Subject: small folding quadcopter for next season

Hello,

We supply the own-brand range of a large toy retailer. For next season it wants a small quadcopter with fold-away arms and two cameras, 100,000 a year. This is a cheap product, and the retailer reopens our price every year, so expect every piece and every minute of assembly to be questioned.

Folded, it must fit a case pocket of 150 × 115 × 65 mm without taking anything off. Aim for 150 g ready to fly; above 250 g many of our customers would have to register it, so that is a firm limit. It carries nothing but its own cameras. We promise 13 minutes of hovering per charge, and the drives should last 50 flying hours.

The front camera's view must turn from level to straight down in flight. The second camera watches the ground so that the craft can hold its place, and its lens must never touch the floor when the craft stands. Pictures go to a phone, and control comes from our own 2.4 GHz remote.

Children will change the battery themselves: no tools, no wrong way in. Out of the craft it must be safe on its own and charge in under five hours from the 5 V, 0.5 A micro-USB lead that we already pack.

It will be flown indoors and outdoors in calm, dry weather, between 5 and 35 °C, and it will hit walls and furniture. A broken propeller blade must be replaceable at home with a small screwdriver. The toy must pass EN 71-1 and EN IEC 62115.

How and where it is made is up to you. Please tell us plainly where your proposal falls short.

Kind regards

## Design

**What the craft has to lift**

The budget is 46 g for shells, trim and screws, 20 g for the arms, 30 g for the motors, 10 g for the propellers, 48 g for the battery and 14 g for boards and cameras. That makes 168 g without propeller guards, above the 150 g goal, so I size everything for 168 g. Each rotor then hovers at 0.168 kg × 9.81 / 4 = 0.41 N.

Rotor size decides the flight time. A 117 mm propeller should hover at about 7,600 rpm, with the whole craft drawing about 19 W. Ideal hover power rises as the diameter falls, so 80 mm propellers would need about 19 × 117/80 = 28 W. A 1.8 Ah cell holds 6.7 Wh. With 80% of that used, the small propellers give 11 minutes and the large ones 17. The large ones stay, and the folding has to cope with them.

**Putting 117 mm propellers in a 150 mm pocket**

One-piece propellers laid along the body would reach 58 mm past the folded motors at both ends and make the packet 206 mm long. So each rotor has two blades that swing freely on pivots 6.6 mm from its axis. Spin flings them out, and they give way when they strike something.

The arms are 74 mm from hinge to motor, with the hinges only 58 mm apart fore and aft, so the folded arms must overlap. At one level, the folded front arm's midline would pass 4.5 mm from the rear hinge, and with arms 10.5 mm wide the two would collide. To pass outside the front arms, the rear ones would need their hinges 15 mm further out on each side, and at the same folding angles the packet would be at least 117 mm wide, too much for the 115 mm pocket. I stack them instead. The rear arms lie 23.5 mm lower, and their folded hubs end at z 33.0, just under the shoulders at 33.7. The rear arms fold first, through 110°, then the front ones through 115.5°, with their blades above the top shell's level.

Open, the front and rear rotor axes are 127 mm apart, which leaves 10 mm between the propeller circles even seen from above.

**Drives for fifty hours**

Small brushed motors cost less, but their brushes last on the order of ten hours. I take 1403 brushless outrunners on two ball bearings, driving the propellers directly. Hover needs about 3.2 mN m against 4 rated. At 10,000 rpm, torque and thrust rise by (10,000/7,600)² = 1.73, to 5.5 mN m against a 6 mN m peak and to 0.71 N per rotor. That is enough to climb and steer.

At that speed each blade, about 0.75 g with its centre 29 mm out, pulls with 0.00075 × 1,047² × 0.029 = 24 N. Its 2.5 mm pivot post stands on the hub's top plate and enters the lower one with 0.05 mm of play all round, so its root may take the whole pull in bending: 24 × 1.3 / 1.53 = 20 MPa. ABS bears that once, but not surely for fifty hours: the sharp root needs a radius and the hole a closer fit. The blades are PA6, which bends before it breaks. One screw on top opens the hub for a new blade.

The blade tips reach 1,047 × 0.0585 = 61 m/s, and blades that give way don't protect a child's eyes or fingers well enough. The model below has no guards yet: before release each propeller needs a jointed one that folds into the pocket with its arm, at the price of more moulds and assembly. Its joints, what holds it open when it hits a wall, and its way past blades and arms as it folds have still to be worked out. All four together may add 20 g, so that hovering at 188 g takes 3.2 × 188/168 = 3.6 mN m of the 4 rated.

**A hinge that holds without a button**

Each arm's root is a ring, bored 4.3 mm, on a 4.1 mm moulded post. Two shells trap it and one screw draws them together. The arm's cover ends in a springy tongue whose ridge drops into a slot at each end of travel. The tongue stays bent by 0.6 mm at about 4 N/mm, so 2.4 N removes the slack in turning. To let go, the tongue must bend 1.1 mm in all. With 40° flanks and a friction of 0.3 that takes 4.4 N × tan 57° × 4.8 mm = 33 mN m, well above the motor's 6 and easy by hand. Friction of 0.6 nearly doubles it, so the feel needs testing. The tongue is bent in store too, and ABS creeps: the hold after a season must be measured, and the ridge deepened if the arms work loose. A separate lock with a button would hold harder, but adds pieces at four corners.

The price of this simple hinge is 0.2 mm of end play, which lets a foot rise by 1.8 mm.

**Standing clear of the lower lens**

The arm covers also carry the legs: 35 mm at the front, 11.5 mm at the rear. The lower camera's rim stands 5.7 mm above the floor and its lens sits 1.4 mm behind that rim. With all the hinge play used up, the rim still clears by 3.9 mm.

**Turning the front view**

Tilting the picture in software would need a very wide lens and waste most of its image. A 2 g servo turns the camera pod directly through 90°, and a trunnion carries the other side. The pod weighs about 2 g, so even 9 mm off its axis it asks for 0.2 mN m; the servo gives 7 continuously. Most of that margin is for bending the flat cable.

**A battery that children handle**

One cell can be charged straight from 5 V; two in series would need a step-up converter and balancing. At 0.5 A, 1.8 Ah takes 3.6 hours, about four with the taper. The charger, a fuse and the protection circuit sit in the pack, so it is protected outside the craft. The cell is taped to the lid with foam under it and at both ends, which leaves room for swelling.

The pack slides in at the tail between flared guides. A 1 mm rib underneath blocks it when upside down: the two then measure 16.9 mm, and the opening 16.3. A fingertip lifts the latch and draws the pack out by its hook. At full throttle the four motors take 12 A; fuse and plug are rated at 15 A and the cell at 27 A.

**Boards and wires**

The main board lies on the deck, with flight control, remote radio and motor drivers. A bought video board in the belly serves both cameras and the phone. Three thin wires run inside each arm, pass beside the hinge post with a slack loop and are soldered to the board from above. Plugs at the hinges would cost more and take room. Windows in the deck pass cables and cooling air.

**Nineteen moulds, forty-six screws**

At 100,000 a year injection moulding suits all 19 plastic kinds, to which the guards will add: ABS for the structure, milky PC for the nose light, PA6 for the blades. The shells have walls of about 1.2 mm, draft, and seams placed so that cores and cavities form every slot without slides where possible. The arms come in two mirror hands, each used once in front and once behind. All screws except the motors' cut their own threads in plastic.

**Building and repairing it**

Each hub is assembled with its blades and pressed on a bare motor whose shaft stands on an anvil, so no force passes the bearings. Motor, wires and cover then complete the arm. With the chassis on its back, the rear arms and the filled belly go on. Turned over, it takes the front arms, boards, soldered wires and top covers. The battery goes in last, because the tail panel's screws are reached through its tunnel. Replacing an arm means opening the top, for a rear arm the belly too, and soldering three wires.

**Against the brief**

- Folded size: met without the guards, about 135 × 100 × 57 mm with the blades tucked in; open with them, until a mock-up shows that they fit the 15 mm left in length and width and the 8 mm in height.
- Mass: the 150 g goal is missed, at an estimated 168 g before the guards and up to 188 g with them; the 250 g limit is met so far. A 1.4 Ah cell would save only about 8 g and, with 22% less charge, miss the thirteen minutes once the guards are on, so we ask you: may the craft weigh more than 150 g?
- Thirteen minutes: 17 on paper without the guards. With 20 g of them the power rises to 19 × (188/168)^1.5 = 22.5 W, which leaves about 14; to be tested, also at 5 °C, as their drag and a cold cell are not counted. If it falls short, the guards must get lighter or the cell larger.
- Fifty hours: to be tested, above all the bearings, the pivot posts and the hubs pressed on the shafts.
- Camera view: met, 0 to 90°.
- Lower lens off the floor: met on a flat floor; long grass will reach it.
- Remote and phone: provided for; pairing to be tested.
- Battery change: met as to tools. Upside down, only 0.6 mm of rib stops the pack, so a child's hard push is to be tried and the rib made taller if it slips past.
- Charging: met, about four hours; the pack's safety on its own is to be tested.
- Dry use, 5 to 35 °C: nothing is sealed, so rain is excluded; heat in the closed body to be tested.
- Knocks, EN 71-1 and EN IEC 62115: missed so far, because the open propellers can reach a child's eyes and fingers; all three are to be tested with the guards on.
- Blade replacement: met, one screw.
- 100,000 a year: met by the choice of processes.
- Price: not costed. The 46 screws, the 12 soldered motor wires and the guards are where the yearly talks will press.

design.py (build123d, millimetres) builds the pieces and their assembly, and ends with product, the parts list, where each made piece names the folder of its shop programs. Its other words: bodies: what moves as one, the first standing still; joins: how the copies of a body hold; joints: a tree, each at 0 in the pose drawn; after: joints that move first; holds_by: the pair that keeps a setting, or hand, or load; stops: copies that meet at the end of a range; followers: pushed along until they touch; cables: drawn only; order: each copy with the way it comes from, and how far; show: about six seconds of the product at work; comes_out: pulls right out; limbs: a latch, tab or flap that bends as part of its piece; yearly: how many are made in a year; spec: the ratings, loads, sizes and flows of such a product; drives: what moves each axis; balances: it walks, flies, swims or balances. Part 1 of 2:

FILE: design.py
"""Folding brushless toy quadcopter with two cameras. The tail points to +x, the craft's right side to +y."""
import functools
import math

from build123d import *


# ---------------------------------------------------------------- mouldings and screws
WALL, THIN, DRAFT, RIB_DRAFT, SHUT_OFF = 1.2, 1.0, 1.0, 0.6, 3.0
SEAM, LEAD_IN = 0.15, 0.3  # gap between two mouldings that lie side by side; chamfer on bores and pins
SHELL_SCREW, SHELL_SCREW_L, SHELL_PILOT, SHELL_CLEAR, SHELL_BORE, SHELL_BOSS = 1.7, 6, 1.42, 2.0, 3.6, 3.6
SMALL_SCREW, SMALL_SCREW_L, SMALL_PILOT, SMALL_CLEAR, SMALL_BORE, SMALL_BOSS = 1.4, 4, 1.1, 1.7, 3.1, 3.0
SMALL_HEAD_H = 1.15
SEAT_D, SEAT_DEPTH, HINGE_SCREW_L = 5.6, 1.6, 8  # the raised seat that sinks a shell screw's head; the hinges' longer screws

# ---------------------------------------------------------------- levels above the floor
BELLY_Z, LOW_RIM_Z, DECK_Z, RIM_Z, EDGE_Z, SKY_Z = 6.5, 17.4, 33.7, 34.9, 47.5, 50
WING_Z, WING_T = 9.8, 1.6  # underside and thickness of the rear hinge plates
SIDE_SEAM = ((2, DECK_Z), (18, LOW_RIM_Z))  # x, z of the slanted seam between chassis and belly

# ---------------------------------------------------------------- arms: x along the arm, z = 0 at its underside
ARM_L, ARM_W, ARM_H, ROOT_H, COVER_T = 74, 10.5, 7, 5.4, 1.2
FRONT_HINGE, FRONT_Z, FRONT_OPEN, FRONT_FOLDED = (-14.3, 25.7), 35, 120, 4.5
REAR_HINGE, REAR_Z, REAR_OPEN, REAR_FOLDED = (43.5, 25.7), 11.5, 64, 174
STEP_X = (19.6, 11.6)  # the slanted step, at the inner and at the outer edge
VENT_D, VENT_PITCH, VENT_COLUMNS, VENT_ROWS, VENT_X = 1.8, 3.7, 6, 2, 50.6
PIPS, PIP_D, PIP_H = [(6.9, -1.6), (4.8, 3.0)], 1.6, 0.4  # on the root; they pass under the shell's rim
POST_D, HINGE_BORE, COLLAR_D, WEB_L, SPIGOT_H, END_PLAY, SLOT_PLAY = 4.1, 4.3, 6.6, 8, 2.8, 0.1, 0.5  # with its play taken up a foot rises 1.8 mm
ARM_WALL, ROOT_ROOF, LEG_PAD_D, LEG_PAD_T, POST_PILOT = 1.5, 1.8, 18, 1.2, (8, 11)  # the front and rear posts are cored up to their roofs
CUP_D, CUP_H, CUP_FLOOR, MOTOR_Z, EAR_AT, EAR_D, EAR_H, EAR_HOLE = 20.2, 8.2, 2.6, 3.7, 10.7, 3.1, 5.6, 1.1
TONGUE_ROOT, TONGUE_TIP, TONGUE_W, TONGUE_T, TONGUE_SEAT = 23, 3.4, 5.6, 2.2, 2.6  # the detent's spring, 4 N at 1 mm
TONGUE_TIP_W, TONGUE_RELIEF, TONGUE_R = 4.2, 0.8, 1  # pushed aside by its ridge, the narrow tip stays clear of wall and wires; its root is rounded
DETENT_AT, DETENT_L, DETENT_TIP, DETENT_H, DETENT_FLANK, DETENT_PRELOAD = 4.8, 2.4, 0.9, 1.2, 50, 0.6
COVER_SCREWS = [(TONGUE_ROOT + 2.6, 0), *[(ARM_L + 7.6 * math.cos(math.radians(a)), 7.6 * math.sin(math.radians(a))) for a in (60, -60)]]
CHANNEL = [(-2.8, -4.15), (7, -4.15), (14, -3.8), (ARM_L, -3.8), (ARM_L, 3.8), (36, 3.8), (29, 3.1), (3.1, 3.1), (3.1, -2), (2, -3.05), (-2.8, -3.05)]
WIRE_GAP = [(-1.2, -3.6), (-1.2, -6.5), (-8, -6.5), (-8, -1.8), (-3.5, -1.8), (-1.9, -3.6)]  # where the wires leave the root
WIRE_SLOT = (ARM_L - 7.3, 3.4, 3.6)  # x, length and width of the wires' way through the motor seat
AIR_HOLES, AIR_HOLE_D, AIR_HOLE_AT = (-90, -30, 30, 90), 2.2, 7.6  # the propeller's wash passes through the motor, its seat and the cover
LEG_D, LEG_TIP, FOOT_D, FOOT_TIP = 9, 4.4, 8, 5.5

# ---------------------------------------------------------------- 1403 outrunner: z = 0 at its mounting face
BELL_D, BELL_Z, BELL_TOP, SHAFT_D, SHAFT_TOP = 17.4, (2.2, 6.9), 7.9, 2, 11.6
BELL_WALL, MAGNET_GAP = 0.9, 1  # the bell's wall is the iron behind the magnets; the gap between two poles
STATOR_D, STATOR_Z, SLOTS, POLES, AIR_GAP, TUBE_D = 14, (3, 6), 9, 12, 0.2, 6
BELL_HOLES, BELL_HOLE_D, BELL_HOLE_AT = 6, 2.4, 4.7
KNURL_D, KNURL_Z, KNURL_TEETH = 2.2, (8.8, 11.2), 10  # it bites into the hub
BASE_D, BASE_T, MOTOR_PCD, MOTOR_SCREWS, MOTOR_SCREW, MOTOR_SCREW_L, BEARING_D, BEARING_H = 11.8, 2, 9, 3, 1.6, 3, 5, 2  # MR52 bearings

# ---------------------------------------------------------------- propeller: z = 0 amid the blade roots
PROP_Z, PIVOT_AT, HUB_D, LOBE_D, HUB_T, HUB_GAP = 18.8, 6.6, 9.8, 7.8, 1.4, 2.6
PIVOT_D, PIVOT_BORE, HUB_BOSS, HUB_BASE_W, NECK_D, NECK_Z, HUB_BORE = 2.5, 2.7, 5.2, 5.6, 4.4, -6.9, 1.97
EYE_D, EYE_T, LOOP_X, LOOP_D, LOOP_RIM, LOOP_DEPTH = 6.4, 2.4, 6.5, 4.8, 0.9, 0.9
BLADE_EDGE, CAMBER, TWIST_Y, TIP_R = 0.55, 0.035, 2, 2
BLADE = [  # x from the pivot, leading edge, trailing edge, pitch angle, thickness
    (2, 2.2, -2.2, 2, 1.4), (7, 5.3, -6.4, 12, 1.4), (12, 6.2, -8.5, 18, 1.35), (17, 6.2, -8.6, 19, 1.3),
    (22, 6.0, -8.0, 17, 1.25), (27, 5.7, -7.4, 15, 1.2), (32, 5.4, -6.8, 13.5, 1.15), (37, 5.1, -6.2, 12, 1.1),
    (42, 4.8, -5.6, 11, 1.05), (47, 4.5, -5.0, 10, 1.0), (52, 4.2, -4.4, 9, 0.95)]
BLADE_LEAD, BLADE_LAG = 114, 112  # a blade swings until it meets the hub's boss

# ---------------------------------------------------------------- top shell and nose: half outlines as x, y, corner radius
SKIN_RIM = [(-65, 0, 130), (-62.8, 22.6, 13), (-52.5, 30.8, 18), (-10.2, 30.8, 1.8), (0.3, 20.7, 0), (56, 20.7, 0)]
SKIN_EDGE = [(-62.6, 0, 130), (-60.4, 20.2, 11), (-51.7, 27.9, 16), (-11.8, 28.7, 1.8), (-2, 19.1, 0), (56, 14.5, 0)]
CROWN = [(-68, 42.8), (-62, 44.8), (-55, 46.4), (-41, 48.2), (-15, 49), (12, 48.9), (35, 48.1), (60, 46.6)]  # x, z along the middle
CROWN_R, EDGE_R = 300, 1.1
SHOULDER_FALL, SPINE_W = [(-24, 49.3), (4, 46.9)], 19.5  # the shoulders fall away beside the spine
NOSE_SEAM = [(-56.6, 0, 150), (-56, 17.5, 4), (-41.5, 27.3, 0), (-41.5, 40, 0), (90, 40, 0)]
TAIL_SEAM_TOP = [(31.9, 0, 0), (31.9, 11, 3), (34.8, 15.8, 0), (34.8, 40, 0), (90, 40, 0)]
TAIL_SEAM_RIM = [(33.2, 0, 0), (33.2, 11, 3), (48.5, 15.8, 0), (48.5, 40, 0), (90, 40, 0)]
TAIL_LIP_Z, LINTEL_AT = 44.2, (-19.3, 28.2)
SCOOP, SCOOP_Z, SCOOP_LEAN = [(-54.4, 15.4, 0), (-40.4, 15, 1.6)], 46.2, 30  # at its floor; its sides lean out
GRILLE_SLOTS, GRILLE_PITCH, GRILLE_W, GRILLE_L, GRILLE_H = 12, 2.45, 1.35, 1.9, 1.2
GILLS, GILL_H, GILL_Z = [[(22.3, 17.3), (27.4, 17.3), (35, 20.2), (31.3, 20.2)], [(29.7, 16.7), (34.8, 16.7), (42.6, 19.8), (39.3, 19.8)]], 0.35, 43
NOSE = [(-65.6, 0, 130), (-63.2, 22, 13), (-53, 28.8, 18)]  # outline of the light strip and the chin under it
STRIP_END, STRIP_Z, STRIP_W, STRIP_BEVEL = (-47.6, 29.1, 0), (40.9, 42, 43.2), 3, 1.7
TOP_SCREWS, NOSE_SCREWS, TAIL_SCREWS = (-34, 24), (-53.3, 22), (55.9, 13)

# ---------------------------------------------------------------- tail panel and power button
TAIL = [  # z, half outline
    (RIM_Z, [(28, 21, 0), (62.6, 18.4, 2), (63.9, 0, 150)]), (41.4, [(28, 17.9, 0), (61.1, 17.2, 2), (62.4, 0, 150)]),
    (42.7, [(28, 15.9, 0), (59.6, 15.2, 2), (60.9, 0, 150)]), (47, [(28, 15.3, 0), (58.9, 14.6, 2), (60.2, 0, 150)])]
TAIL_DECK = [(26, 46.1), (40, 45.6), (52, 45), (57, 44.4), (62, 42.9)]  # x, z
BUTTON, BUTTON_TOP, BUTTON_BEVEL = [(32.9, 11.5, 0), (52.6, 11.2, 5)], (46.9, 46), 0.9
BUTTON_PLAY, FLANGE_Z, FLANGE_W, BUTTON_TRAVEL, STEM_D = 0.2, (41.9, 42.9), 1, 0.3, 2.4
BUTTON_FLOAT = 0.3  # free play over the flange, so that the panel never holds the switch down
BUTTON_LEG_X, BUTTON_LEG_GAPS = 35.2, (0.8, 0.45)  # a hard press lands on three legs: in front on the board over a rib, behind on its screws' heads
GRIP_RIBS, GRIP_PITCH, GRIP_W, GRIP_L, GRIP_H = 5, 2.25, 1.2, 2.4, 0.9
ICON_X, ICON_D, ICON_LINE, ICON_DEPTH = 38.6, 5.4, 0.5, 0.2
SWITCH_X, SWITCH_W, SWITCH_H, PLUNGER_D, PLUNGER_H = 42.5, 4.5, 2.6, 2.5, 3.8

# ---------------------------------------------------------------- chassis and belly
DECK = [*NOSE, STRIP_END, (-47.5, 30.9, 0), (-10.1, 30.9, 1.8), (0.4, 20.9, 0), (63, 20.9, 3), (64.1, 0, 150)]
HAUNCH = [(23.5, 19, 0), (42, 33, 3), (53, 32.6, 4), (62.8, 23.2, 2), (62.8, 19, 0)]
HAUNCH_ARC = [(17, 30), (27, 26.6), (34, 20.6)]  # y, z over the rear hinge
DECK_WINDOWS = [(-34.7, 0, 4, 22), (6, 0, 14, 18), (25, 0, 14, 18)]  # x, y, length, width: cables and cooling air
RISER = (38, 18.8, 7.4, 1.6)  # the rear motor wires come up here, behind the battery's guide walls
LIPS = [(-33, 28.5, 12), (12, 18.3, 14)]  # x, y, length: they locate the top shell
BELLY = [(-37.4, 20.7, 5), (63.8, 20.7, 2), (63.8, 9, 1.5), (56.5, 7, 0)]
BELLY_FLOOR, CHINE_Z = [(-34, 16.6, 4), (61.6, 16.6, 1.6), (61.8, 11, 1.5), (53, 9, 0)], 12
BELLY_SCREWS, BELLY_SEAT_Z = (-24, 14.5), 19
RAIL_Y, RAIL_X, RAIL_RAMP = 14.2, (-13, 50), 5  # the battery runs on these
GUIDE_X, STOP_L = (-12, 30, 55, 62.6), 7  # the battery's side guides: shallow, then full walls that flare into the door; the ribs behind the front stops
DOOR = [(52, 15.5, 0), (61.5, 16.65, 0), (73, 19.5, 0)]  # a funnel for the battery
BELLY_LIP_X, ACCESS_D = -28, 3.8  # the lips that locate the belly; its holes for the tail panel's screws
BELLY_VENTS = (10, 4, 4, 5.6, 4.5, 4, 1.4)  # x, columns, rows, their pitches, slot length and width

# ---------------------------------------------------------------- cameras and tilt drive
TILT_AT, TILT = (-45.5, 21.4), 90  # the pod sits straight on the servo's shaft
POD, POD_W, POD_R, POD_WALL, LENS_D, LENS_L, SENSOR_W, SENSOR_T, SENSOR_PLAY = (-9, 6, 13), 14, 3, 1.1, 6.4, 3.4, 8, 3.6, 0.08  # front, back, height
TRUNNION_D, TRUNNION_L, POD_HUB_D, RIBBON_W = 3, 2.2, 5.4, 6  # the last is the way of the camera's flat cable
SERVO_W, SERVO_L, SERVO_Y, SERVO_BOSS_D, SPLINE_D, SPLINE_FLAT, SPLINE_Y = 8.2, 16.2, (8.9, 24.7), 7.2, 3, 1.1, (5.9, 8.1)
CHEEK = [(-51.2, 7.3, 1), (-51.2, 26.3, 1.6), (-39.8, 26.3, 1.6), (-32, 15.5, 0), (-32, 7.3, 0)]  # the belly's cheeks beside the pod; the right one holds the servo
FLOW_X, FLOW_LIFT, WINDOW_D, WINDOW_RIM, POCKET_PLAY = -19.5, 1.8, 6.8, 0.8, 0.15  # the lower lens lies 1.4 behind its rim, and that 5.7 above the floor
WIFI_X, WIFI_Z, WIFI_L, WIFI_W, WIFI_SCREWS = 10, 11.6, 32, 22, [(-13, 8), (13, -8)]
WIFI_PARTS = [(-1, -3, 8, 8, 1), (9, 3.5, 10, 10, 1.8), (-1, 6.5, 5, 4, 1.5), (-13.8, 0, 3.4, 9, 1.2), (-8.5, 0, 3.4, 9, 1.2), (-12.5, -8, 4.5, 5, 3)]  # x, y, length, width, height

# ---------------------------------------------------------------- boards and battery
BOARD_X, BOARD_W, BOARD_Z, BOARD_T, BOARD_R = (-32, 49.5), 30, 37, 1.0, 2
BOARD_SCREWS = [(x, y) for x in (-29, 46.5) for y in (-12, 12)]
PHASE_PADS, PAD_PITCH, PAD_Y = (-14.2, 36), 5.3, 13.1  # x of the front and the rear motors' solder holes
LEAD_SOCKETS = {"video": (-28.5, -4.2), "servo": (-28.5, 4.8), "light": (-23.7, 0)}
ANTENNA_AT, PHASE_WIRE, LEAD_WIRE, LEAD_PITCH, LEAD_SOCKET_H = (17.5, 13), 0.7, 0.6, 1.25, 3.6  # PicoBlade sockets
BARO_AT, FOAM_W, FOAM_H = (10.5, -10), 7, 3.5
LED_X, LED_W, LED_H, LED_WIRES, SMALL_BOARD_T = -57.4, 28, 9, (1.2, RIM_Z + 2.5), 0.8
BATTERY = [(-15.5, 16.4, 1.6), (64, 16.4, 1.2), (66, 14.8, 1.2)]
BATTERY_Z, BATTERY_PLAY, CELL_X, CELL_SIZE = (17.55, 33.45), 0.25, 32, (60, 30, 10)
CELL_PAD, CELL_PAD_Y, END_PAD, END_PAD_HOLE, PAD_R = (56, 6.5, 4), 11.25, (23, 10, 2), 3, 1  # foam: a cell that swells by a tenth squeezes the long pads by 28%
WELD_W, WELD_H = 0.4, 0.3  # the energy director on the bottom tray's rim
LATCH_X, LATCH_W, LATCH_T, LATCH_LIFT, BARB_X, BARB_H = (36, 66), 11, 1.8, 2.3, (51.6, 54.75), 1
THUMB_X, THUMB_RIBS, THUMB_PITCH, THUMB_H, HOOK_T, HOOK_H = 60.8, 3, 2, 1.2, 1.4, 5  # one fingertip lifts the latch by its ribs and draws the battery by its hook
KEY_X, KEY_Y, KEY_L, KEY_H = -4, -12, 18, 1  # a rib that keeps the battery from going in upside down
GUARD_X, GUARD_L, GUARD_W, GUARD_Z, CELL_WIRES = -7.8, 13, 29.6, 22, (3.8, 5.7)
FLOOR_RIB_Y, FLOOR_RIB_H, GUARD_RIB_Y, TRAY_LIP_W = 7.2, 2, 4.7, 27
PACK_VENTS, CHARGE_LED = (8, 3, 7, 1.2), (-5.25, -9.3, 2.4)  # slots over and under the charger: number, pitch, length, width; the LED's x on its board, y and window
HEADER_AT, HEADER_PITCH, THERMISTOR_AT = (3.5, 11), 2.54, (-4, -12.9)  # from the middle of the battery's two boards
SOCKET, USB_Y, USB_W, PLUG_L, CONTACT = (7, 9, 6), 10.2, 8.2, 5, (5.5, 0.5, 3, 2.2)  # contact: length, thickness, height, y
PLUG_FLANGE, PLUG_WIRE_X, POWER_WIRE = (1.6, 13), -17.5, 1.3  # the flange that the chassis holds: thickness, width; the plug's two 20 AWG leads

HALF = ARM_W / 2
PLATE_PLAY = FRONT_Z - RIM_Z
BATTERY_MID = sum(BATTERY_Z) / 2
BOARD_TOP = BOARD_Z + BOARD_T
CONTACT_Z = GUARD_Z + SMALL_BOARD_T + SOCKET[2] / 2
CHARGER_Z = GUARD_Z + SMALL_BOARD_T + SOCKET[2]
FLOOR_Z = BELLY_Z + WALL
FLOW_Z, CHEEK_FLOOR = FLOOR_Z + FLOW_LIFT, TILT_AT[1] - SERVO_W / 2
CELL_Z = BATTERY_Z[1] - THIN - CELL_SIZE[2]
PAD_FACES = [CELL_X + way * (CELL_SIZE[0] / 2 + END_PAD[2]) for way in (-1, 1)]  # the walls at the cell's ends
SEAT_TOP = DECK_Z + SEAT_DEPTH + WALL
CUT, KEEP = Mode.SUBTRACT, Mode.INTERSECT
UP = (Align.CENTER, Align.CENTER, Align.MIN)
DOWN, RISE, AFT, FORE = (0, 0, -1), (0, 0, 1), (1, 0, 0), (-1, 0, 0)


# ================================================================ outlines and small features
def tan(angle):
    return math.tan(math.radians(angle))


def polar(radius, angle, about=(0, 0)):
    return about[0] + radius * math.cos(math.radians(angle)), about[1] + radius * math.sin(math.radians(angle))


def pair(point):
    """A place on the right side and its twin on the left."""
    return [(point[0], point[1]), (point[0], -point[1])]


def flip(corners, side):
    return [(x, side * y, *rest) for x, y, *rest in corners]


def both(half):
    """The whole outline from its right half."""
    return [*half, *flip([c for c in half if c[1]], -1)[::-1]]


def oblong(x, y, length, width, radius=0):
    return [(x + i * length / 2, y + j * width / 2, radius) for i, j in ((-1, -1), (1, -1), (1, 1), (-1, 1))]


def blend(low, high, share):
    return [tuple(a + (b - a) * share for a, b in zip(p, q)) for p, q in zip(low, high)]


def contour(corners, z=0, inset=0):
    """The lines and arcs round corners (x, y, radius) at height z, drawn in by inset."""
    points = [Vector(c[0], c[1], z) for c in corners]
    hand = math.copysign(1, sum(a.cross(b).Z for a, b in zip(points, points[1:] + points[:1])))
    turns = []
    for k, p in enumerate(points):
        a, b = (p - points[k - 1]).normalized(), (points[(k + 1) % len(points)] - p).normalized()
        bend = math.atan2(a.cross(b).Z, a.dot(b))
        if abs(bend) < 1e-6:
            continue
        p += Vector(-a.Y - b.Y, a.X + b.X) * (hand * inset / (1 + a.dot(b)))
        radius = corners[k][2] if len(corners[k]) > 2 else 0
        radius = radius and max(radius - math.copysign(1, bend) * hand * inset, 0.3)
        run = radius * abs(math.tan(bend / 2))
        turns.append((p - a * run, p + (b - a).normalized() * radius * (1 / math.cos(bend / 2) - 1), p + b * run, radius))
    edges = []
    for (start, middle, end, radius), after in zip(turns, turns[1:] + turns[:1]):
        edges += [Edge.make_three_point_arc(start, middle, end)] if radius else []
        edges.append(Edge.make_line(end, after[0]))
    return edges


def plan(corners, z=0, inset=0):
    return Face(Wire(contour(corners, z, inset)))


def ruled(*levels):
    """A straight loft through contours, edge to edge; its flat and conical faces stay true planes and cones."""
    faces = [Face(Wire(levels[0])), Face(Wire(levels[-1]))]
    for a, b in (edges for low, high in zip(levels, levels[1:]) for edges in zip(low, high)):
        if a.geom_type == GeomType.LINE and (a % 0).cross(b % 0).length < 1e-7:
            faces.append(Face(Wire.make_polygon([a @ 0, a @ 1, b @ 1, b @ 0])))
        elif a.geom_type == GeomType.CIRCLE and (a.arc_center - b.arc_center).cross(a.normal()).length < 1e-7 and (a % 0 - b % 0).length < 1e-7:
            faces.append(Face.revolve(Edge.make_line(a @ 0, b @ 0), math.degrees(a.length / a.radius), Axis(a.arc_center, (a % 0).cross(a % 0.5))))
        else:
            faces.append(Face.make_surface_from_curves(a, b))
    return Solid(Shell(faces))


def block(corners, z0, z1, draft=0, inset=0):
    """An outline raised from z0 to z1; it narrows by the draft on the way."""
    return ruled(contour(corners, z0, inset), contour(corners, z1, inset + abs(z1 - z0) * tan(draft)))


def rib(x, y, length, width, tip, root):
    """A rib with these sizes at its tip, thicker toward its root."""
    return block(oblong(x, y, length, width), tip, root, -RIB_DRAFT)


def peg(d, z0, z1, draft=0):
    """A round peg, d across at z0; it narrows by the draft toward z1."""
    place, height = Plane((0, 0, z0), (1, 0, 0), (0, 0, math.copysign(1, z1 - z0))), abs(z1 - z0)
    return Solid.make_cone(d / 2, d / 2 - height * tan(draft), height, place) if draft else Solid.make_cylinder(d / 2, height, place)


def pilot(z, depth=SHELL_SCREW_L):
    """The cored hole for a shell screw, from the end of its boss upward."""
    return peg(SHELL_PILOT, z, z + depth, RIB_DRAFT)


def across(profile, y0, y1):
    """A side profile (x, z, radius) drawn out from y0 to y1."""
    return Solid.extrude(Plane.XZ.offset(-y0) * plan(profile), (0, y1 - y0, 0))


def swing(hinge, side, angles, half_width):
    """The ground that an arm's root sweeps; its two flanks are the stops."""
    low, high = sorted(angles)
    flank = lambda angle, way, run: polar(half_width, angle + 90 * way, polar(run, angle, hinge))
    return flip([flank(low, -1, 0), flank(low, -1, 19), polar(30, (low + high) / 2, hinge), flank(high, 1, 19), flank(high, 1, 0), polar(half_width, (low + high) / 2 + 180, hinge)], side)


def front_slot(side):
    top = FRONT_Z + ROOT_H + SLOT_PLAY
    return block(swing(FRONT_HINGE, side, (FRONT_OPEN, FRONT_FOLDED), HALF - 0.05), top, RIM_Z - 1, -DRAFT)


def rear_slot(side):
    return block(swing(REAR_HINGE, side, (REAR_OPEN, REAR_FOLDED), HALF + 0.03), WING_Z + WING_T, LOW_RIM_Z + 1, -SHUT_OFF)


def detent_slots(hinge, opened, folded, z, plate):
    """The slots through the hinge plates, z at their top, into which an arm's ridge clicks; the open arm's runs out at the plate's edge."""
    mouth, throat, start = DETENT_TIP + 2 * (DETENT_H - PLATE_PLAY - DETENT_PRELOAD) * tan(DETENT_FLANK), DETENT_TIP + 0.2, DETENT_AT - DETENT_L / 2 - 0.3
    levels = ((mouth, z), (throat, z - (mouth - throat) / 2 / tan(DETENT_FLANK)), (throat - 0.06, z - plate))
    slot = lambda length: ruled(*[contour(oblong(start + length / 2, 0, length, width, 0.5), level) for width, level in levels])
    return [Location((hinge[0], side * hinge[1]), side * angle) * slot(length) for angle, length in ((opened, 6), (folded, DETENT_L + 0.6)) for side in (1, -1)]


def hinge_post(hand, roof):
    """A post that hangs from a shell, placed as its open arm is. Four ribs take the arm's thrust on their ends; three run on to the walls and the stop."""
    shoulder, collar, stop = ROOT_H + END_PLAY, COLLAR_D / 2, HALF + THIN / 2
    with BuildPart() as post:
        add([rib((WEB_L - collar) / 2, 0, WEB_L + collar, THIN, shoulder, roof), rib(0, hand * (stop - WEB_L) / 2, THIN, WEB_L + stop, shoulder, roof)])
        with BuildPart(mode=CUT):
            add(peg(3 * WEB_L, 0, ROOT_H + SLOT_PLAY))
            add(peg(COLLAR_D - 0.2, 0, ARM_H, -RIB_DRAFT), mode=CUT)
        add(peg(POST_D - 2 * SPIGOT_H * tan(RIB_DRAFT), SPIGOT_H - PLATE_PLAY, roof, -RIB_DRAFT))
    return post.part


def jamb(hand, tip, root):
    """The rib along an open arm's flank that is its stop."""
    return rib(7.5, hand * (HALF + THIN / 2), 9, WALL + 0.2, tip, root)


# ================================================================ the skin
def under(profile, drop=0, smooth=True):
    """All that lies under a side profile turned into a shallow barrel."""
    axis = Axis((0, 0, EDGE_Z - CROWN_R), (1, 0, 0))
    points = [(x, z - drop) for x, z in profile]
    with BuildPart() as barrel:
        with BuildSketch(Plane.XZ, mode=Mode.PRIVATE) as side:
            with BuildLine():
                Spline(*points) if smooth else Polyline(*points)
                Polyline(points[-1], (points[-1][0], 24), (points[0][0], 24), points[0])
            make_face()
        revolve(side.sketch.face().rotate(axis, -9), axis, 18)
    return barrel.part


def shoulder_fall(side, inset):
    with BuildPart() as wedge:
        x0, x1 = SHOULDER_FALL[0][0] + 1, SHOULDER_FALL[1][0] - 1
        add(block(flip([(x0, SPINE_W - inset), (x1, SPINE_W - inset), (x1, 36), (x0, 36)], side), SKY_Z - 2, SKY_Z - 7, 5))
        add(block(flip([(x0, SPINE_W - inset), (x1, SPINE_W - inset), (x1, 36), (x0, 36)], side), SKY_Z - 2, SKY_Z, -5))
        add(under(SHOULDER_FALL, inset, smooth=False), mode=CUT)
    return wedge.part


def flanks(inset):
    """The leaning walls of the top shell and nose cap; a room reaches past the rim."""
    at = lambda z: contour(both(blend(SKIN_RIM, SKIN_EDGE, (z - RIM_Z) / (EDGE_Z - RIM_Z))), z, inset)
    return ruled(at(RIM_Z - (inset > 0)), at(SKY_Z))


@functools.cache
def skin(inset=0):
    """The outer body of top shell and nose cap together, or the room that lies inset under it."""
    with BuildPart() as body:
        add(flanks(inset * 1.04))
        add(under(CROWN, inset), mode=KEEP)
        for side in (1, -1):
            add(shoulder_fall(side, inset), mode=CUT)
        if not inset:  # the head's edge is soft, the spine's is crisp
            brow = [e for face in body.faces() if face.normal_at().Z > 0.9 for e in face.edges()]
            fillet([e for e in brow if brow.count(e) == 1 and (abs(e.center().Y) > SPINE_W + 0.5 or e.center().X < SCOOP[0][0])], EDGE_R)
        add(scoop(inset), mode=CUT)
    return body.part


def scoop(inset):
    with BuildPart() as hollow:
        at = lambda z: contour(both([(x, y + (z - SCOOP_Z) * tan(SCOOP_LEAN), r) for x, y, r in SCOOP]), z, -inset - (z - SCOOP_Z) * tan(SHUT_OFF))
        add(ruled(at(SCOOP_Z - 3), at(SKY_Z)))
        add(under([(-60, SCOOP_Z), (-35, SCOOP_Z)], inset, smooth=False), mode=CUT)
    return hollow.part


def behind_nose_seam(inset=0):
    return block(both(NOSE_SEAM), RIM_Z - 2, SKY_Z + 1, SHUT_OFF, inset - (EDGE_Z - RIM_Z + 1) * tan(SHUT_OFF))


def behind_tail_seam(shift=0):
    """What lies behind the top shell's slanted rear edge."""
    at = lambda z: contour([(x + shift, y, r) for x, y, r in both(blend(TAIL_SEAM_RIM, TAIL_SEAM_TOP, (z - RIM_Z) / (SKY_Z - RIM_Z)))], z)
    return ruled(at(RIM_Z - 2), at(SKY_Z))


def strip_window():
    """The notch in the nose cap that the chin and the light strip fill."""
    return across([(-75, RIM_Z - 1), (STRIP_END[0] + 0.65, RIM_Z - 1), (STRIP_END[0] + SEAM, STRIP_Z[2]), (-75, STRIP_Z[2])], -40, 40)


def make_top_shell():
    posts = [place * hinge_post(hand, SKY_Z - FRONT_Z) for place, hand in zip(ARMS[:2], HANDS[:2])]
    with BuildPart() as room:
        add(skin(WALL))
        with BuildPart(mode=CUT):  # the lip on which the tail panel lies
            add(behind_tail_seam(-1.7 * WALL))
            split(bisect_by=Plane.XY.offset(TAIL_LIP_Z))
        add(posts, mode=CUT)
        for place, hand in zip(ARMS[:2], HANDS[:2]):  # each stop's jamb, and its tie to the post
            with Locations(place):
                add([jamb(hand, -PLATE_PLAY, SKY_Z - FRONT_Z), rib(1.5, hand * (HALF + THIN / 2), 4, THIN, ROOT_H + SLOT_PLAY, SKY_Z - FRONT_Z)], mode=CUT)
        with Locations(*pair(LINTEL_AT)):  # thickens the wall over each slot
            add(rib(0, 0, WEB_L, 2 * WALL, FRONT_Z + ROOT_H + SLOT_PLAY, SKY_Z), mode=CUT)
        with Locations(*pair(TOP_SCREWS)):
            add(peg(SHELL_BOSS, SEAT_TOP, SKY_Z, -RIB_DRAFT), mode=CUT)
    with BuildPart() as gills:
        add([block(flip(gill, side), RIM_Z + 0.2, GILL_Z) for gill in GILLS for side in (1, -1)])
        add(flanks(-GILL_H), mode=KEEP)
    with BuildPart() as shell:
        add(skin())
        add(gills.part)
        grille_x = SCOOP[1][0] - GRILLE_L / 2
        with GridLocations(0, GRILLE_PITCH, 1, GRILLE_SLOTS - 1):
            add(block(oblong(grille_x + 0.5, 0, GRILLE_L + 1, GRILLE_PITCH - GRILLE_W), SCOOP_Z - 0.8, SCOOP_Z + GRILLE_H))
        add(room.part, mode=CUT)
        with GridLocations(0, GRILLE_PITCH, 1, GRILLE_SLOTS):
            add(block(oblong(grille_x + 0.05, 0, GRILLE_L - 0.5, GRILLE_W), SCOOP_Z - 2.5, SCOOP_Z + 0.1), mode=CUT)
        add(behind_nose_seam(), mode=KEEP)
        add(behind_tail_seam(), mode=CUT)
        with BuildPart(mode=CUT):
            add([front_slot(1), front_slot(-1)])
            add(posts, mode=CUT)
        with Locations(*pair(FRONT_HINGE)):
            add(pilot(RIM_Z + SPIGOT_H, POST_PILOT[0]), mode=CUT)
        with Locations(*pair(TOP_SCREWS)):
            add(pilot(SEAT_TOP), mode=CUT)
    return shell.part


def make_nose_cap():
    with BuildPart() as room:
        add(skin(WALL))
        with Locations(*pair(NOSE_SCREWS)):
            add(peg(SHELL_BOSS, SEAT_TOP, SKY_Z, -RIB_DRAFT), mode=CUT)
    with BuildPart() as cap:
        add(skin())
        add(behind_nose_seam(-SEAM), mode=CUT)
        add(strip_window(), mode=CUT)
        add(room.part, mode=CUT)
        with Locations(*pair(NOSE_SCREWS)):
            add(peg(SHELL_BOSS, SEAT_TOP, STRIP_Z[2] + 0.1, -RIB_DRAFT))
            add(pilot(SEAT_TOP), mode=CUT)
    return cap.part


def nose_outline():
    return both([*NOSE, (STRIP_END[0] + 10, STRIP_END[1] + 10 * (STRIP_END[1] - NOSE[2][1]) / (STRIP_END[0] - NOSE[2][0]), 0)])


def make_light_strip():
    low, brow, top = STRIP_Z
    with BuildPart() as strip:
        add(ruled(contour(nose_outline(), low, 0.1), contour(nose_outline(), brow, 0.15), contour(nose_outline(), top, STRIP_BEVEL)))
        add(block(nose_outline(), low, low - 1.3, SHUT_OFF, WALL + 0.3))  # the lip that stands behind the chin
        add(block(nose_outline(), low - 1.5, top + 0.1, DRAFT, STRIP_W - 0.1), mode=CUT)
        split(bisect_by=Plane.YZ.offset(STRIP_END[0] - 0.1), keep=Keep.BOTTOM)
    return strip.part


@functools.cache
def tail_body(inset=0):
    levels = [(RIM_Z - (inset > 0), TAIL[0][1]), *[(z - 0.5 * inset, half) for z, half in TAIL[1:]]]
    with BuildPart() as roof:
        with BuildSketch(Plane.XZ):
            with BuildLine():
                points = [(x, z - inset) for x, z in TAIL_DECK]
                Spline(*points)
                Polyline(points[-1], (70, points[-1][1]), (70, 25), (points[0][0], 25), points[0])
            make_face()
        extrude(amount=30, both=True)
    with BuildPart() as body:
        add(ruled(*[contour(both(half), z, inset) for z, half in levels]))
        add(roof.part, mode=KEEP)
    return body.part


def button_outline():
    """The button's outline, run on past its front edge."""
    return both([(BUTTON[0][0] - 5, *BUTTON[0][1:]), BUTTON[1]])


def make_tail_panel():
    with BuildPart() as room:
        add(tail_body(WALL))
        add(block(button_outline(), FLANGE_Z[1] + BUTTON_FLOAT, SKY_Z, -DRAFT, -BUTTON_PLAY - THIN), mode=CUT)  # guides the button
        with Locations(*pair(TAIL_SCREWS)):
            add(peg(SHELL_BOSS, SEAT_TOP, SKY_Z, -RIB_DRAFT), mode=CUT)
    with BuildPart() as panel:
        add(tail_body())
        add(room.part, mode=CUT)
        add(block(button_outline(), FLANGE_Z[0], SKY_Z, RIB_DRAFT, -BUTTON_PLAY - 0.04), mode=CUT)
        add(behind_tail_seam(SEAM), mode=KEEP)
        with Locations(*pair(TAIL_SCREWS)):
            add(pilot(SEAT_TOP), mode=CUT)
    return panel.part


def button_face():
    """The button's sloping top, with its origin on the z axis."""
    fall = (BUTTON_TOP[0] - BUTTON_TOP[1]) / (BUTTON[1][0] - BUTTON[0][0])
    return Plane((0, 0, BUTTON_TOP[0] + fall * BUTTON[0][0]), (1, 0, -fall), (fall, 0, 1))


def make_power_button():
    face, front = button_face(), BUTTON[0][0]
    with BuildPart() as room:
        add(block(both(BUTTON), FLANGE_Z[0] - 1, SKY_Z, DRAFT, THIN))
        split(bisect_by=face.offset(-WALL), keep=Keep.BOTTOM)
        add([rib(SWITCH_X, 0, length, width, FLANGE_Z[0], SKY_Z) for length, width in ((30, THIN), (THIN, 30))], mode=CUT)
    with BuildPart() as button:
        add(block(both(BUTTON), FLANGE_Z[0], SKY_Z, RIB_DRAFT))
        split(bisect_by=face, keep=Keep.BOTTOM)
        chamfer([e for e in button.faces().sort_by(Axis.Z)[-1].edges() if e.center().X > front + 1], BUTTON_BEVEL)
        add(block(both([(front + 4, BUTTON[0][1] + FLANGE_W, 0), (BUTTON[1][0] + FLANGE_W, BUTTON[1][1] + FLANGE_W, BUTTON[1][2] + FLANGE_W)]), *FLANGE_Z))
        add(room.part, mode=CUT)
        with Locations((SWITCH_X, 0)):
            add(peg(STEM_D, BOARD_TOP + PLUNGER_H, BUTTON_TOP[1] - 0.3, -DRAFT))
        add(rib(BUTTON_LEG_X, 0, 2.4, THIN, BOARD_TOP + BUTTON_LEG_GAPS[0], BUTTON_TOP[1]))
        add([rib(x, y * 0.96, 3, WALL + 0.2, BOARD_TOP + SMALL_HEAD_H + BUTTON_LEG_GAPS[1], FLANGE_Z[0]) for x, y in BOARD_SCREWS[2:]])
        for side in (1, -1):  # clears the top shell's round corners
            add(block(flip([(front + x, BUTTON[0][1] + y) for x, y in ((-1, -1.9), (1.9, 1), (-1, 1))], side), FLANGE_Z[0], SKY_Z, -RIB_DRAFT), mode=CUT)
        with GridLocations(0, GRIP_PITCH, 1, GRIP_RIBS):
            add(block(oblong(front + 0.1 + GRIP_L / 2, 0, GRIP_L, GRIP_W), BUTTON_TOP[0] - 0.5, BUTTON_TOP[0] + GRIP_H, SHUT_OFF))
        with BuildSketch(face):
            with Locations((ICON_X, 0)):
                Circle(ICON_D / 2)
                Circle(ICON_D / 2 - ICON_LINE, mode=CUT)
                Rectangle(ICON_D, 4 * ICON_LINE, align=(Align.MAX, Align.CENTER), mode=CUT)
                Rectangle(ICON_D / 2, ICON_LINE, align=(Align.MAX, Align.CENTER))
        extrude(amount=-ICON_DEPTH, mode=CUT)
    return button.part


# ================================================================ chassis and belly
def side_seam(up):
    """All that lies above (up = 1) or below (-1) the seam between chassis and belly."""
    return across([(-100, DECK_Z), *SIDE_SEAM, (100, LOW_RIM_Z), (100, 20 + 50 * up), (-100, 20 + 50 * up)], -60, 60)


def haunch(side, inset):
    """The bulge over a rear hinge."""
    with BuildPart() as barrel:
        with BuildSketch(Plane.YZ):
            with BuildLine():
                points = [(side * y, z - 1.2 * inset) for y, z in HAUNCH_ARC]
                ThreePointArc(*points)
                Polyline(points[2], (points[2][0], 5), (points[0][0], 5), points[0])
            make_face()
        extrude(amount=70)
    with BuildPart() as bulge:
        add(block(haunch_outline(side, inset), LOW_RIM_Z - (inset > 0), DECK_Z, 2, inset))
        add(barrel.part, mode=KEEP)
        if not inset:
            fillet([e for e in bulge.faces().sort_by(Axis.Z)[-1].edges() if abs(e.center().Y) > HAUNCH[0][1] + 0.5], EDGE_R)
    return bulge.part


def haunch_outline(side, inset):
    """A room reaches on through the body's wall."""
    (x0, y0, _), (x1, y1, _), reach = HAUNCH[0], HAUNCH[1], 1.6 * inset
    return flip([(x0 - reach * (x1 - x0) / (y1 - y0), y0 - reach, 0), *HAUNCH[1:-1], (HAUNCH[-1][0], HAUNCH[-1][1] - reach, 0)], side)


@functools.cache
def skirt_room(inset):
    """The battery tunnel and the hollows of the haunches."""
    with BuildPart() as room:
        add(block(both([(SIDE_SEAM[0][0] - 3, DECK[-2][1], 0), *DECK[-2:]]), RIM_Z - inset, LOW_RIM_Z - 1, -RIB_DRAFT, inset))
        add([haunch(1, inset), haunch(-1, inset)])
    return room.part


def battery_door():
    return block(both(DOOR), DECK_Z, LOW_RIM_Z - 1, -SHUT_OFF)


def guide_wall(side):
    """It steers the battery from the door on, and shuts the rear motor's wires off from it."""
    _, start, flare, end = GUIDE_X
    inner, outer = BATTERY[0][1] + BATTERY_PLAY, RISER[1] - RISER[3] / 2 - 0.1
    return block(flip([(start, inner), (end, inner), (end, outer + THIN), (flare, outer), (start, outer)], side), DECK_Z, LOW_RIM_Z, RIB_DRAFT)


def plug_pocket(side):
    """Half of the pocket for the battery plug's flange: it takes both push and pull, and its side wall is the battery's stop."""
    face, tip = BATTERY[0][0], CONTACT_Z - SOCKET[2] / 2
    back, wall, neck = face - PLUG_L, PLUG_FLANGE[1] / 2 + POCKET_PLAY + WALL / 2, SOCKET[1] / 2 + POCKET_PLAY
    return [rib(face - 0.1 - PLUG_L, side * wall, 2 * PLUG_L, WALL, tip, DECK_Z), rib(back - POCKET_PLAY - WALL / 2, side * wall / 2, WALL, wall, tip, DECK_Z),
            rib(back + PLUG_FLANGE[0] + POCKET_PLAY + WALL / 2, side * (wall + neck) / 2, WALL, wall - neck, tip, DECK_Z)]


def cheek_slots():
    """The slots in the cheeks' inner walls, with round floors: for the servo's boss on the right, for the pod's trunnion on the left."""
    (x, z), slots = TILT_AT, []
    for side, d in ((1, SERVO_BOSS_D), (-1, TRUNNION_D)):
        y, flare = (side * (CHEEK[0][1] - 1), side * (CHEEK[0][1] + WALL + 0.4)), (DECK_Z + 1 - z) * tan(SHUT_OFF)
        half = d / 2 + POCKET_PLAY
        slots.append(across([(x - half, z - half, half - 0.3), (x + half, z - half, half - 0.3), (x + half + flare, DECK_Z + 1), (x - half - flare, DECK_Z + 1)], *y))
    return slots


def make_chassis():
    tilt_x, tilt_z = TILT_AT
    sunk = [*pair(TOP_SCREWS), *pair(NOSE_SCREWS), *pair(TAIL_SCREWS)]
    with BuildPart() as room:
        add(skirt_room(WALL))
        add([guide_wall(1), guide_wall(-1)], mode=CUT)
        add(battery_door())
        add([place * hinge_post(hand, DECK_Z - 2 - REAR_Z) for place, hand in zip(ARMS[2:], HANDS[2:])], mode=CUT)
    with BuildPart() as chin:
        add(block(nose_outline(), RIM_Z, STRIP_Z[0], DRAFT))
        add(block(nose_outline(), STRIP_Z[0], RIM_Z, DRAFT, WALL + 0.1), mode=CUT)
        add(across([(-70, RIM_Z), (STRIP_END[0], RIM_Z), (STRIP_END[0] - 0.1, STRIP_Z[0]), (-70, STRIP_Z[0])], -40, 40), mode=KEEP)
    with BuildPart() as chassis:
        add(block(both(DECK), RIM_Z, LOW_RIM_Z, -RIB_DRAFT))
        add(side_seam(-1), mode=CUT)
        add([haunch(1, 0), haunch(-1, 0), chin.part])
        add(room.part, mode=CUT)
        # hinges
        add([place * hinge_post(hand, LOW_RIM_Z - REAR_Z) for place, hand in zip(ARMS[2:], HANDS[2:])])
        with Locations(*pair(REAR_HINGE)):
            add(pilot(WING_Z + WING_T + SPIGOT_H, POST_PILOT[1]), mode=CUT)
        with Locations(*pair(FRONT_HINGE)):
            add([peg(ARM_W + 2, DECK_Z, RIM_Z), peg(POST_D, RIM_Z, RIM_Z + SPIGOT_H, RIB_DRAFT)])
            add(peg(SHELL_CLEAR, DECK_Z, RIM_Z + SPIGOT_H), mode=CUT)
        add(detent_slots(FRONT_HINGE, FRONT_OPEN, FRONT_FOLDED, RIM_Z, WALL), mode=CUT)
        for place, hand in zip(ARMS[:2], HANDS[:2]):  # they back the feet of the top shell's jambs
            with Locations(place):
                add(rib(6, hand * (HALF + WALL + 0.2 + STOP_L / 2), WALL + 0.2, STOP_L, 2.5, -PLATE_PLAY))
        # on the deck: screw seats, lips, board bosses, holders of the LED board
        with Locations(*sunk):
            add(peg(SEAT_D, SEAT_TOP, RIM_Z, -DRAFT))
            add([peg(SHELL_BORE, DECK_Z + SEAT_DEPTH, DECK_Z, -DRAFT), peg(SHELL_CLEAR, DECK_Z, SEAT_TOP)], mode=CUT)
        add([rib(x, side * y, length, THIN, RIM_Z + 1.2, RIM_Z) for x, y, length in LIPS for side in (1, -1)])
        with Locations(*BOARD_SCREWS):
            add(peg(SMALL_BOSS + 0.4, BOARD_Z, RIM_Z, -DRAFT))
            add(peg(SMALL_PILOT, DECK_Z, BOARD_Z), mode=CUT)
        add(rib(BUTTON_LEG_X, 0, WALL, BOARD_W - 7, BOARD_Z, RIM_Z))
        for side in (1, -1):
            add(rib(LED_X - SMALL_BOARD_T / 2, side * (LED_W / 2 - 0.1), 3.1, 2.6, RIM_Z + 3, RIM_Z))
        add(block(oblong(LED_X - SMALL_BOARD_T / 2, 0, SMALL_BOARD_T + 0.2, LED_W + 0.2), RIM_Z, RIM_Z + 3.1, -RIB_DRAFT), mode=CUT)
        # under the deck: the tongues that close the camera's bearings, battery guides, the plug's pocket, belly lips and posts
        for side, d in ((1, SERVO_BOSS_D), (-1, TRUNNION_D)):
            tip, y = tilt_z + d / 2 + POCKET_PLAY, side * (CHEEK[0][1] + WALL / 2 + 0.1)
            add(ruled(contour(oblong(tilt_x, y, d, THIN), tip), contour(oblong(tilt_x, y, d + 2 * (DECK_Z - tip) * tan(SHUT_OFF), WALL), DECK_Z)))
            add(rib((GUIDE_X[0] + GUIDE_X[1] + 1) / 2, side * (BATTERY[0][1] + BATTERY_PLAY + THIN / 2 + 0.1), GUIDE_X[1] + 1 - GUIDE_X[0], THIN, DECK_Z - 3, DECK_Z))
            add(plug_pocket(side))
            add(rib(BELLY_LIP_X, side * (BELLY[0][1] - WALL - THIN / 2 - SEAM), 6, THIN, DECK_Z - 1.5, DECK_Z))
        add(rib(BATTERY[0][0] - 0.5 - PLUG_L / 2, 0, PLUG_L, THIN, CONTACT_Z + SOCKET[2] / 2, DECK_Z))
        with Locations(*pair(BELLY_SCREWS)):
            add(peg(SHELL_BOSS, BELLY_SEAT_Z + WALL, DECK_Z, -RIB_DRAFT))
            add(pilot(BELLY_SEAT_Z + WALL), mode=CUT)
        with BuildSketch(Plane.XY.offset(DECK_Z)):  # windows
            for x, y, length, width in [*DECK_WINDOWS, RISER, (RISER[0], -RISER[1], *RISER[2:])]:
                with Locations((x, y)):
                    RectangleRounded(length, width, 0.7)
            with Locations(*pair((PLUG_WIRE_X, CONTACT[3]))):
                Circle(POWER_WIRE / 2 + 0.5)
        extrude(amount=WALL, mode=CUT)
    return chassis.part


@functools.cache
def tub(inset=0):
    """The belly's outer body with its two hinge plates and two cheeks, or the room that lies inset within it."""
    top = DECK_Z + (inset > 0)
    with BuildPart() as body:
        add(ruled(contour(both(BELLY), top, inset), contour(both(BELLY), CHINE_Z + 0.4 * inset, inset + (top - CHINE_Z) * tan(0.7)), contour(both(BELLY_FLOOR), BELLY_Z + inset, 0.5 * inset)))
        for side in (1, -1):
            add(block(haunch_outline(side, inset + 1), LOW_RIM_Z + (inset > 0), WING_Z + inset * WING_T / WALL, 2, inset + 0.2))
            add(block(flip(CHEEK, side), top, CHEEK_FLOOR - WALL + inset, RIB_DRAFT, inset))
    return body.part


def camera_door():
    return block(oblong(BELLY[0][0], 0, 4, RIBBON_W + 1), TILT_AT[1] - 1, DECK_Z + 1, -SHUT_OFF)


def key_way():
    return block(oblong(BELLY[1][0], KEY_Y, 6, THIN + 2.4), LOW_RIM_Z - KEY_H - 0.2, LOW_RIM_Z + 1, -SHUT_OFF)


def make_belly_cover():
    plate = WING_Z + WING_T
    with BuildPart() as rails:
        add([rib(sum(RAIL_X) / 2, side * RAIL_Y, RAIL_X[1] - RAIL_X[0], THIN, LOW_RIM_Z, BELLY_Z) for side in (1, -1)])
        add(across([(RAIL_X[1] - RAIL_RAMP - 1, LOW_RIM_Z + 0.3), (RAIL_X[1] + 1, LOW_RIM_Z + 0.3), (RAIL_X[1] + 1, LOW_RIM_Z - 1.8)], -20, 20), mode=CUT)
    with BuildPart() as room:
        add(tub(WALL))
        with Locations(*pair(BELLY_SCREWS)):
            add(peg(SEAT_D + 0.2, BELLY_SEAT_Z + WALL, BELLY_Z, -RIB_DRAFT), mode=CUT)
        add(rails.part, mode=CUT)
        add([place * jamb(hand, LOW_RIM_Z - REAR_Z, WING_Z - REAR_Z) for place, hand in zip(ARMS[2:], HANDS[2:])], mode=CUT)
        add(rib(TILT_AT[0] + SERVO_W / 2 + POCKET_PLAY + THIN / 2, sum(SERVO_Y) / 2, THIN, SERVO_Y[1] - SERVO_Y[0] + 2, CHEEK_FLOOR + 4, CHEEK_FLOOR - 1), mode=CUT)  # backs the servo
        pocket = oblong(FLOW_X, 0, SENSOR_W + 2 * POCKET_PLAY, SENSOR_W + 2 * POCKET_PLAY)
        add(block(pocket, FLOW_Z + 3, BELLY_Z, -DRAFT, -THIN), mode=CUT)
        add(block(pocket, FLOW_Z, FLOW_Z + 4, -RIB_DRAFT))
        with Locations(*[(WIFI_X + x, side * y) for x, y in WIFI_SCREWS for side in (1, -1)]):
            add(peg(SMALL_BOSS, WIFI_Z, BELLY_Z, -DRAFT), mode=CUT)
    with BuildPart() as belly:
        add(tub())
        with Locations((FLOW_X, 0)):
            add(peg(WINDOW_D + 3.4, BELLY_Z, BELLY_Z - WINDOW_RIM, 20))
        add(room.part, mode=CUT)
        add([side_seam(1), rear_slot(1), rear_slot(-1), camera_door(), *cheek_slots(), key_way()], mode=CUT)
        with Locations(*pair(REAR_HINGE)):
            add(peg(POST_D, plate, plate + SPIGOT_H, RIB_DRAFT))
            add(peg(SHELL_CLEAR, WING_Z, plate + SPIGOT_H), mode=CUT)
        add(detent_slots(REAR_HINGE, REAR_OPEN, REAR_FOLDED, plate, WING_T), mode=CUT)
        with Locations(*pair(TAIL_SCREWS)):
            add(peg(ACCESS_D, BELLY_Z, FLOOR_Z), mode=CUT)
        with Locations(*pair(BELLY_SCREWS)):
            add([peg(SHELL_BORE + 0.2, BELLY_SEAT_Z, BELLY_Z - 1, -RIB_DRAFT), peg(SHELL_CLEAR, BELLY_Z, BELLY_SEAT_Z + WALL)], mode=CUT)
        with Locations(*[(WIFI_X + x, y) for x, y in WIFI_SCREWS]):
            add(peg(SMALL_PILOT, WIFI_Z, FLOOR_Z), mode=CUT)
        with Locations((FLOW_X, 0)):
            add(peg(WINDOW_D, FLOW_Z, 0, -SHUT_OFF), mode=CUT)
        x, columns, rows, along, beside, length, width = BELLY_VENTS
        with BuildSketch(Plane.XY.offset(BELLY_Z)):
            with Locations((x, 0)), GridLocations(along, beside, columns, rows):
                SlotOverall(length, width)
        extrude(amount=WALL, mode=CUT)
    return belly.part

# ================================================================ arms
def root_step(drop, lean):
    """What is taken off the root so that it enters the body: all above it, ahead of the slanted step."""
    slant = (STEP_X[0] - STEP_X[1]) / ARM_W
    middle = sum(STEP_X) / 2 + 0.9 * drop
    return block([(-12, -9), (middle + 9 * slant, -9), (middle - 9 * slant, 9), (-12, 9)], ROOT_H - drop, ARM_H + 1, -lean)


@functools.cache
def arm_room(grow=0):
    """The wire channel and the hollow under the motor seat; the root keeps a thicker roof."""
    with BuildPart() as room:
        add(block(CHANNEL, 0, ARM_H - ARM_WALL + grow, DRAFT, -grow))
        add(root_step(ROOT_ROOF - grow, 50), mode=CUT)
        with Locations((ARM_L, 0)):
            add(peg(CUP_D - 2 * grow, CUP_FLOOR + grow, ARM_H, -DRAFT), mode=CUT)
            add(peg(CUP_D - 2 * (THIN - grow), 0, CUP_FLOOR + grow, DRAFT))
    return room.part


def cover_rebate():
    return across([(TONGUE_ROOT - 0.3, -1), (ARM_L + 20, -1), (ARM_L + 20, COVER_T), (TONGUE_ROOT - 0.15, COVER_T)], -20, 20)


def wire_gap():
    return block(WIRE_GAP, ROOT_H - ROOT_ROOF, -1, -SHUT_OFF)


def air_holes(z0, z1):
    return [Pos(*polar(AIR_HOLE_AT, angle, (ARM_L, 0))) * peg(AIR_HOLE_D, z0, z1) for angle in AIR_HOLES]


@functools.cache
def make_arm_a():
    """Front right and rear left."""
    with BuildPart() as room:
        add(arm_room())
        add(block(oblong(COVER_SCREWS[0][0] - 0.3, 0, SMALL_BOSS + 0.8, SMALL_BOSS + 0.2, 1), TONGUE_SEAT, ARM_H, -DRAFT), mode=CUT)  # the tongue bends from here
        with Locations(*COVER_SCREWS[1:]):
            add(peg(SMALL_BOSS, COVER_T, ARM_H, -DRAFT), mode=CUT)
    with BuildPart() as arm:
        with BuildSketch(), Locations((ARM_L / 2, 0)):
            SlotCenterToCenter(ARM_L, ARM_W)
        extrude(amount=ARM_H, taper=DRAFT)
        fillet(arm.faces().sort_by(Axis.Z)[-1].edges(), 0.5)
        add(root_step(0, 25), mode=CUT)
        with Locations((ARM_L, 0)):
            add(peg(CUP_D, 0, CUP_H, RIB_DRAFT))
            with Locations(*pair((0, EAR_AT))):
                add(peg(EAR_D, 0, EAR_H, SHUT_OFF))
                add(peg(EAR_HOLE, EAR_H - 3, CUP_H), mode=CUT)
            add(peg(CUP_D - 2 * THIN - 0.1, MOTOR_Z, CUP_H, -RIB_DRAFT), mode=CUT)
            with PolarLocations(0, MOTOR_SCREWS):  # they centre the motor's base and stiffen the floor beside its screws
                add(rib(BASE_D / 2 + 0.1 + 1.7, 0, 3.4, THIN, MOTOR_Z + 1.2, MOTOR_Z))
        with Locations(*PIPS):
            add(peg(PIP_D, ROOT_H, ROOT_H + PIP_H, 40))
        with Locations(*COVER_SCREWS[1:]):
            add(peg(SMALL_BOSS, MOTOR_Z, MOTOR_Z + 1.2, DRAFT))
        add([room.part, cover_rebate(), wire_gap()], mode=CUT)
        for z, way in ((0, 1), (ROOT_H, -1)):  # the bore follows the draft of spigot and post
            add([peg(HINGE_BORE, z, ROOT_H / 2, RIB_DRAFT), peg(HINGE_BORE + 2 * LEAD_IN, z, z + way * (LEAD_IN + 0.1), 45)], mode=CUT)
        with Locations((VENT_X, 0)), GridLocations(VENT_PITCH, VENT_PITCH, VENT_COLUMNS, VENT_ROWS):
            add(peg(VENT_D, ARM_H - 2, ARM_H), mode=CUT)
        with Locations(*COVER_SCREWS):
            add(peg(SMALL_PILOT, 0, ARM_H - THIN - 0.1), mode=CUT)
        with Locations((ARM_L, 0)):  # the motor's face: three M1.6 screws and room for its clip
            add(peg(BEARING_D - 0.6, 0, MOTOR_Z), mode=CUT)
            with PolarLocations(MOTOR_PCD / 2, MOTOR_SCREWS):
                add(peg(MOTOR_SCREW + 0.2, 0, MOTOR_Z), mode=CUT)
        add(air_holes(0, MOTOR_Z), mode=CUT)
        add(block(oblong(WIRE_SLOT[0], 0, *WIRE_SLOT[1:], 0.6), 0, MOTOR_Z + 0.1), mode=CUT)
    return arm.part


def make_arm_b():
    """Front left and rear right."""
    with BuildPart() as arm:
        add(mirror(make_arm_a(), Plane.XZ, mode=Mode.PRIVATE))
    return arm.part


def arm_cover(height, top_d, tip_d):
    """Closes the wire channel; its tip is the detent's tongue, and it carries the leg."""
    slope, seat_end = math.degrees(math.atan((top_d - tip_d) / 2 / height)), COVER_SCREWS[0][0] + 2.8
    tip, root = (TONGUE_TIP, TONGUE_TIP_W / 2), (TONGUE_ROOT + TONGUE_RELIEF, TONGUE_W / 2)
    with BuildPart() as tongue:
        add(across([(TONGUE_TIP, 0), (seat_end, 0), (seat_end, TONGUE_SEAT), (TONGUE_ROOT + 0.4, TONGUE_SEAT), (TONGUE_ROOT, TONGUE_T), (TONGUE_TIP, TONGUE_T)], -HALF, HALF))
        add(block(both([tip, root, (seat_end, TONGUE_W / 2)]), 0, TONGUE_SEAT), mode=KEEP)
    with BuildPart() as cover:
        with BuildSketch():
            add(plan(both([tip, (*root, TONGUE_R), (TONGUE_ROOT, HALF), (ARM_L, HALF)])[::-1]))
            with Locations((ARM_L, 0)):
                Circle(CUP_D / 2)
        extrude(amount=COVER_T)
        add(tongue.part)
        # The ridge is drawn DETENT_PRELOAD deeper than its slot lets it go: the tongue stays bent by that much.
        add(ruled(contour(oblong(DETENT_AT, 0, DETENT_L, DETENT_TIP + 2 * DETENT_H * tan(DETENT_FLANK))), contour(oblong(DETENT_AT, 0, DETENT_L - 0.2, DETENT_TIP), -DETENT_H)))
        add([rib(ARM_L - 26, side * (HALF - ARM_WALL - 0.6), 22, THIN, COVER_T + 0.8, COVER_T) for side in (1, -1)])
        with Locations((ARM_L, 0)):
            add([peg(top_d, 0, -height, slope), peg(LEG_PAD_D, 0, -LEG_PAD_T, 55)])
        fillet(cover.faces().sort_by(Axis.Z)[0].edges(), 0.8)
        with Locations((ARM_L, 0)):
            add(peg(tip_d - 2 * THIN + 0.2, 1.4 - height, COVER_T, -slope), mode=CUT)
        for at, z in zip(COVER_SCREWS, COVER_SEATS):
            with Locations(at):
                add([peg(SMALL_BORE, z, -LEG_PAD_T), peg(SMALL_CLEAR, z, TONGUE_SEAT)], mode=CUT)
        add(air_holes(-LEG_PAD_T, COVER_T), mode=CUT)
    return cover.part


def make_front_arm_cover():
    return arm_cover(FRONT_Z, LEG_D, LEG_TIP)


def make_rear_arm_cover():
    return arm_cover(REAR_Z, FOOT_D, FOOT_TIP)


# ================================================================ propellers
def camber_point(row, share, lift=0):
    """A point of a blade's section, from the leading edge (share 0) to the trailing edge (1), lift above the camber line."""
    x, lead, trail, angle, _ = row
    y = lead + (trail - lead) * share
    return Vector(x, y, (y - TWIST_Y) * tan(angle) + 4 * CAMBER * (lead - trail) * share * (1 - share) + lift)


def aerofoil(row):
    shares = [0, 0.12, 0.3, 0.5, 0.75, 1]
    half = lambda s: (BLADE_EDGE + (row[4] - BLADE_EDGE) * math.sin(math.pi * s ** 0.65)) / 2
    back, face = ([camber_point(row, s, way * half(s)) for s in shares] for way in (1, -1))
    return Face(Wire([Edge.make_spline(back, parameters=shares), Edge.make_line(back[-1], face[-1]), Edge.make_spline(face, parameters=shares), Edge.make_line(face[0], back[0])]))


def teardrop(inset):
    slope = math.degrees(math.asin((EYE_D - LOOP_D) / 2 / LOOP_X))
    with BuildSketch() as drop:
        with BuildLine():
            eye, nose = EYE_D / 2 - inset, LOOP_D / 2 - inset
            a, b = polar(eye, 90 - slope), polar(nose, 90 - slope, (LOOP_X, 0))
            ThreePointArc(a, (-eye, 0), (a[0], -a[1]))
            ThreePointArc(b, (LOOP_X + nose, 0), (b[0], -b[1]))
            Line(a, b)
            Line((a[0], -a[1]), (b[0], -b[1]))
        make_face()
    return drop.sketch
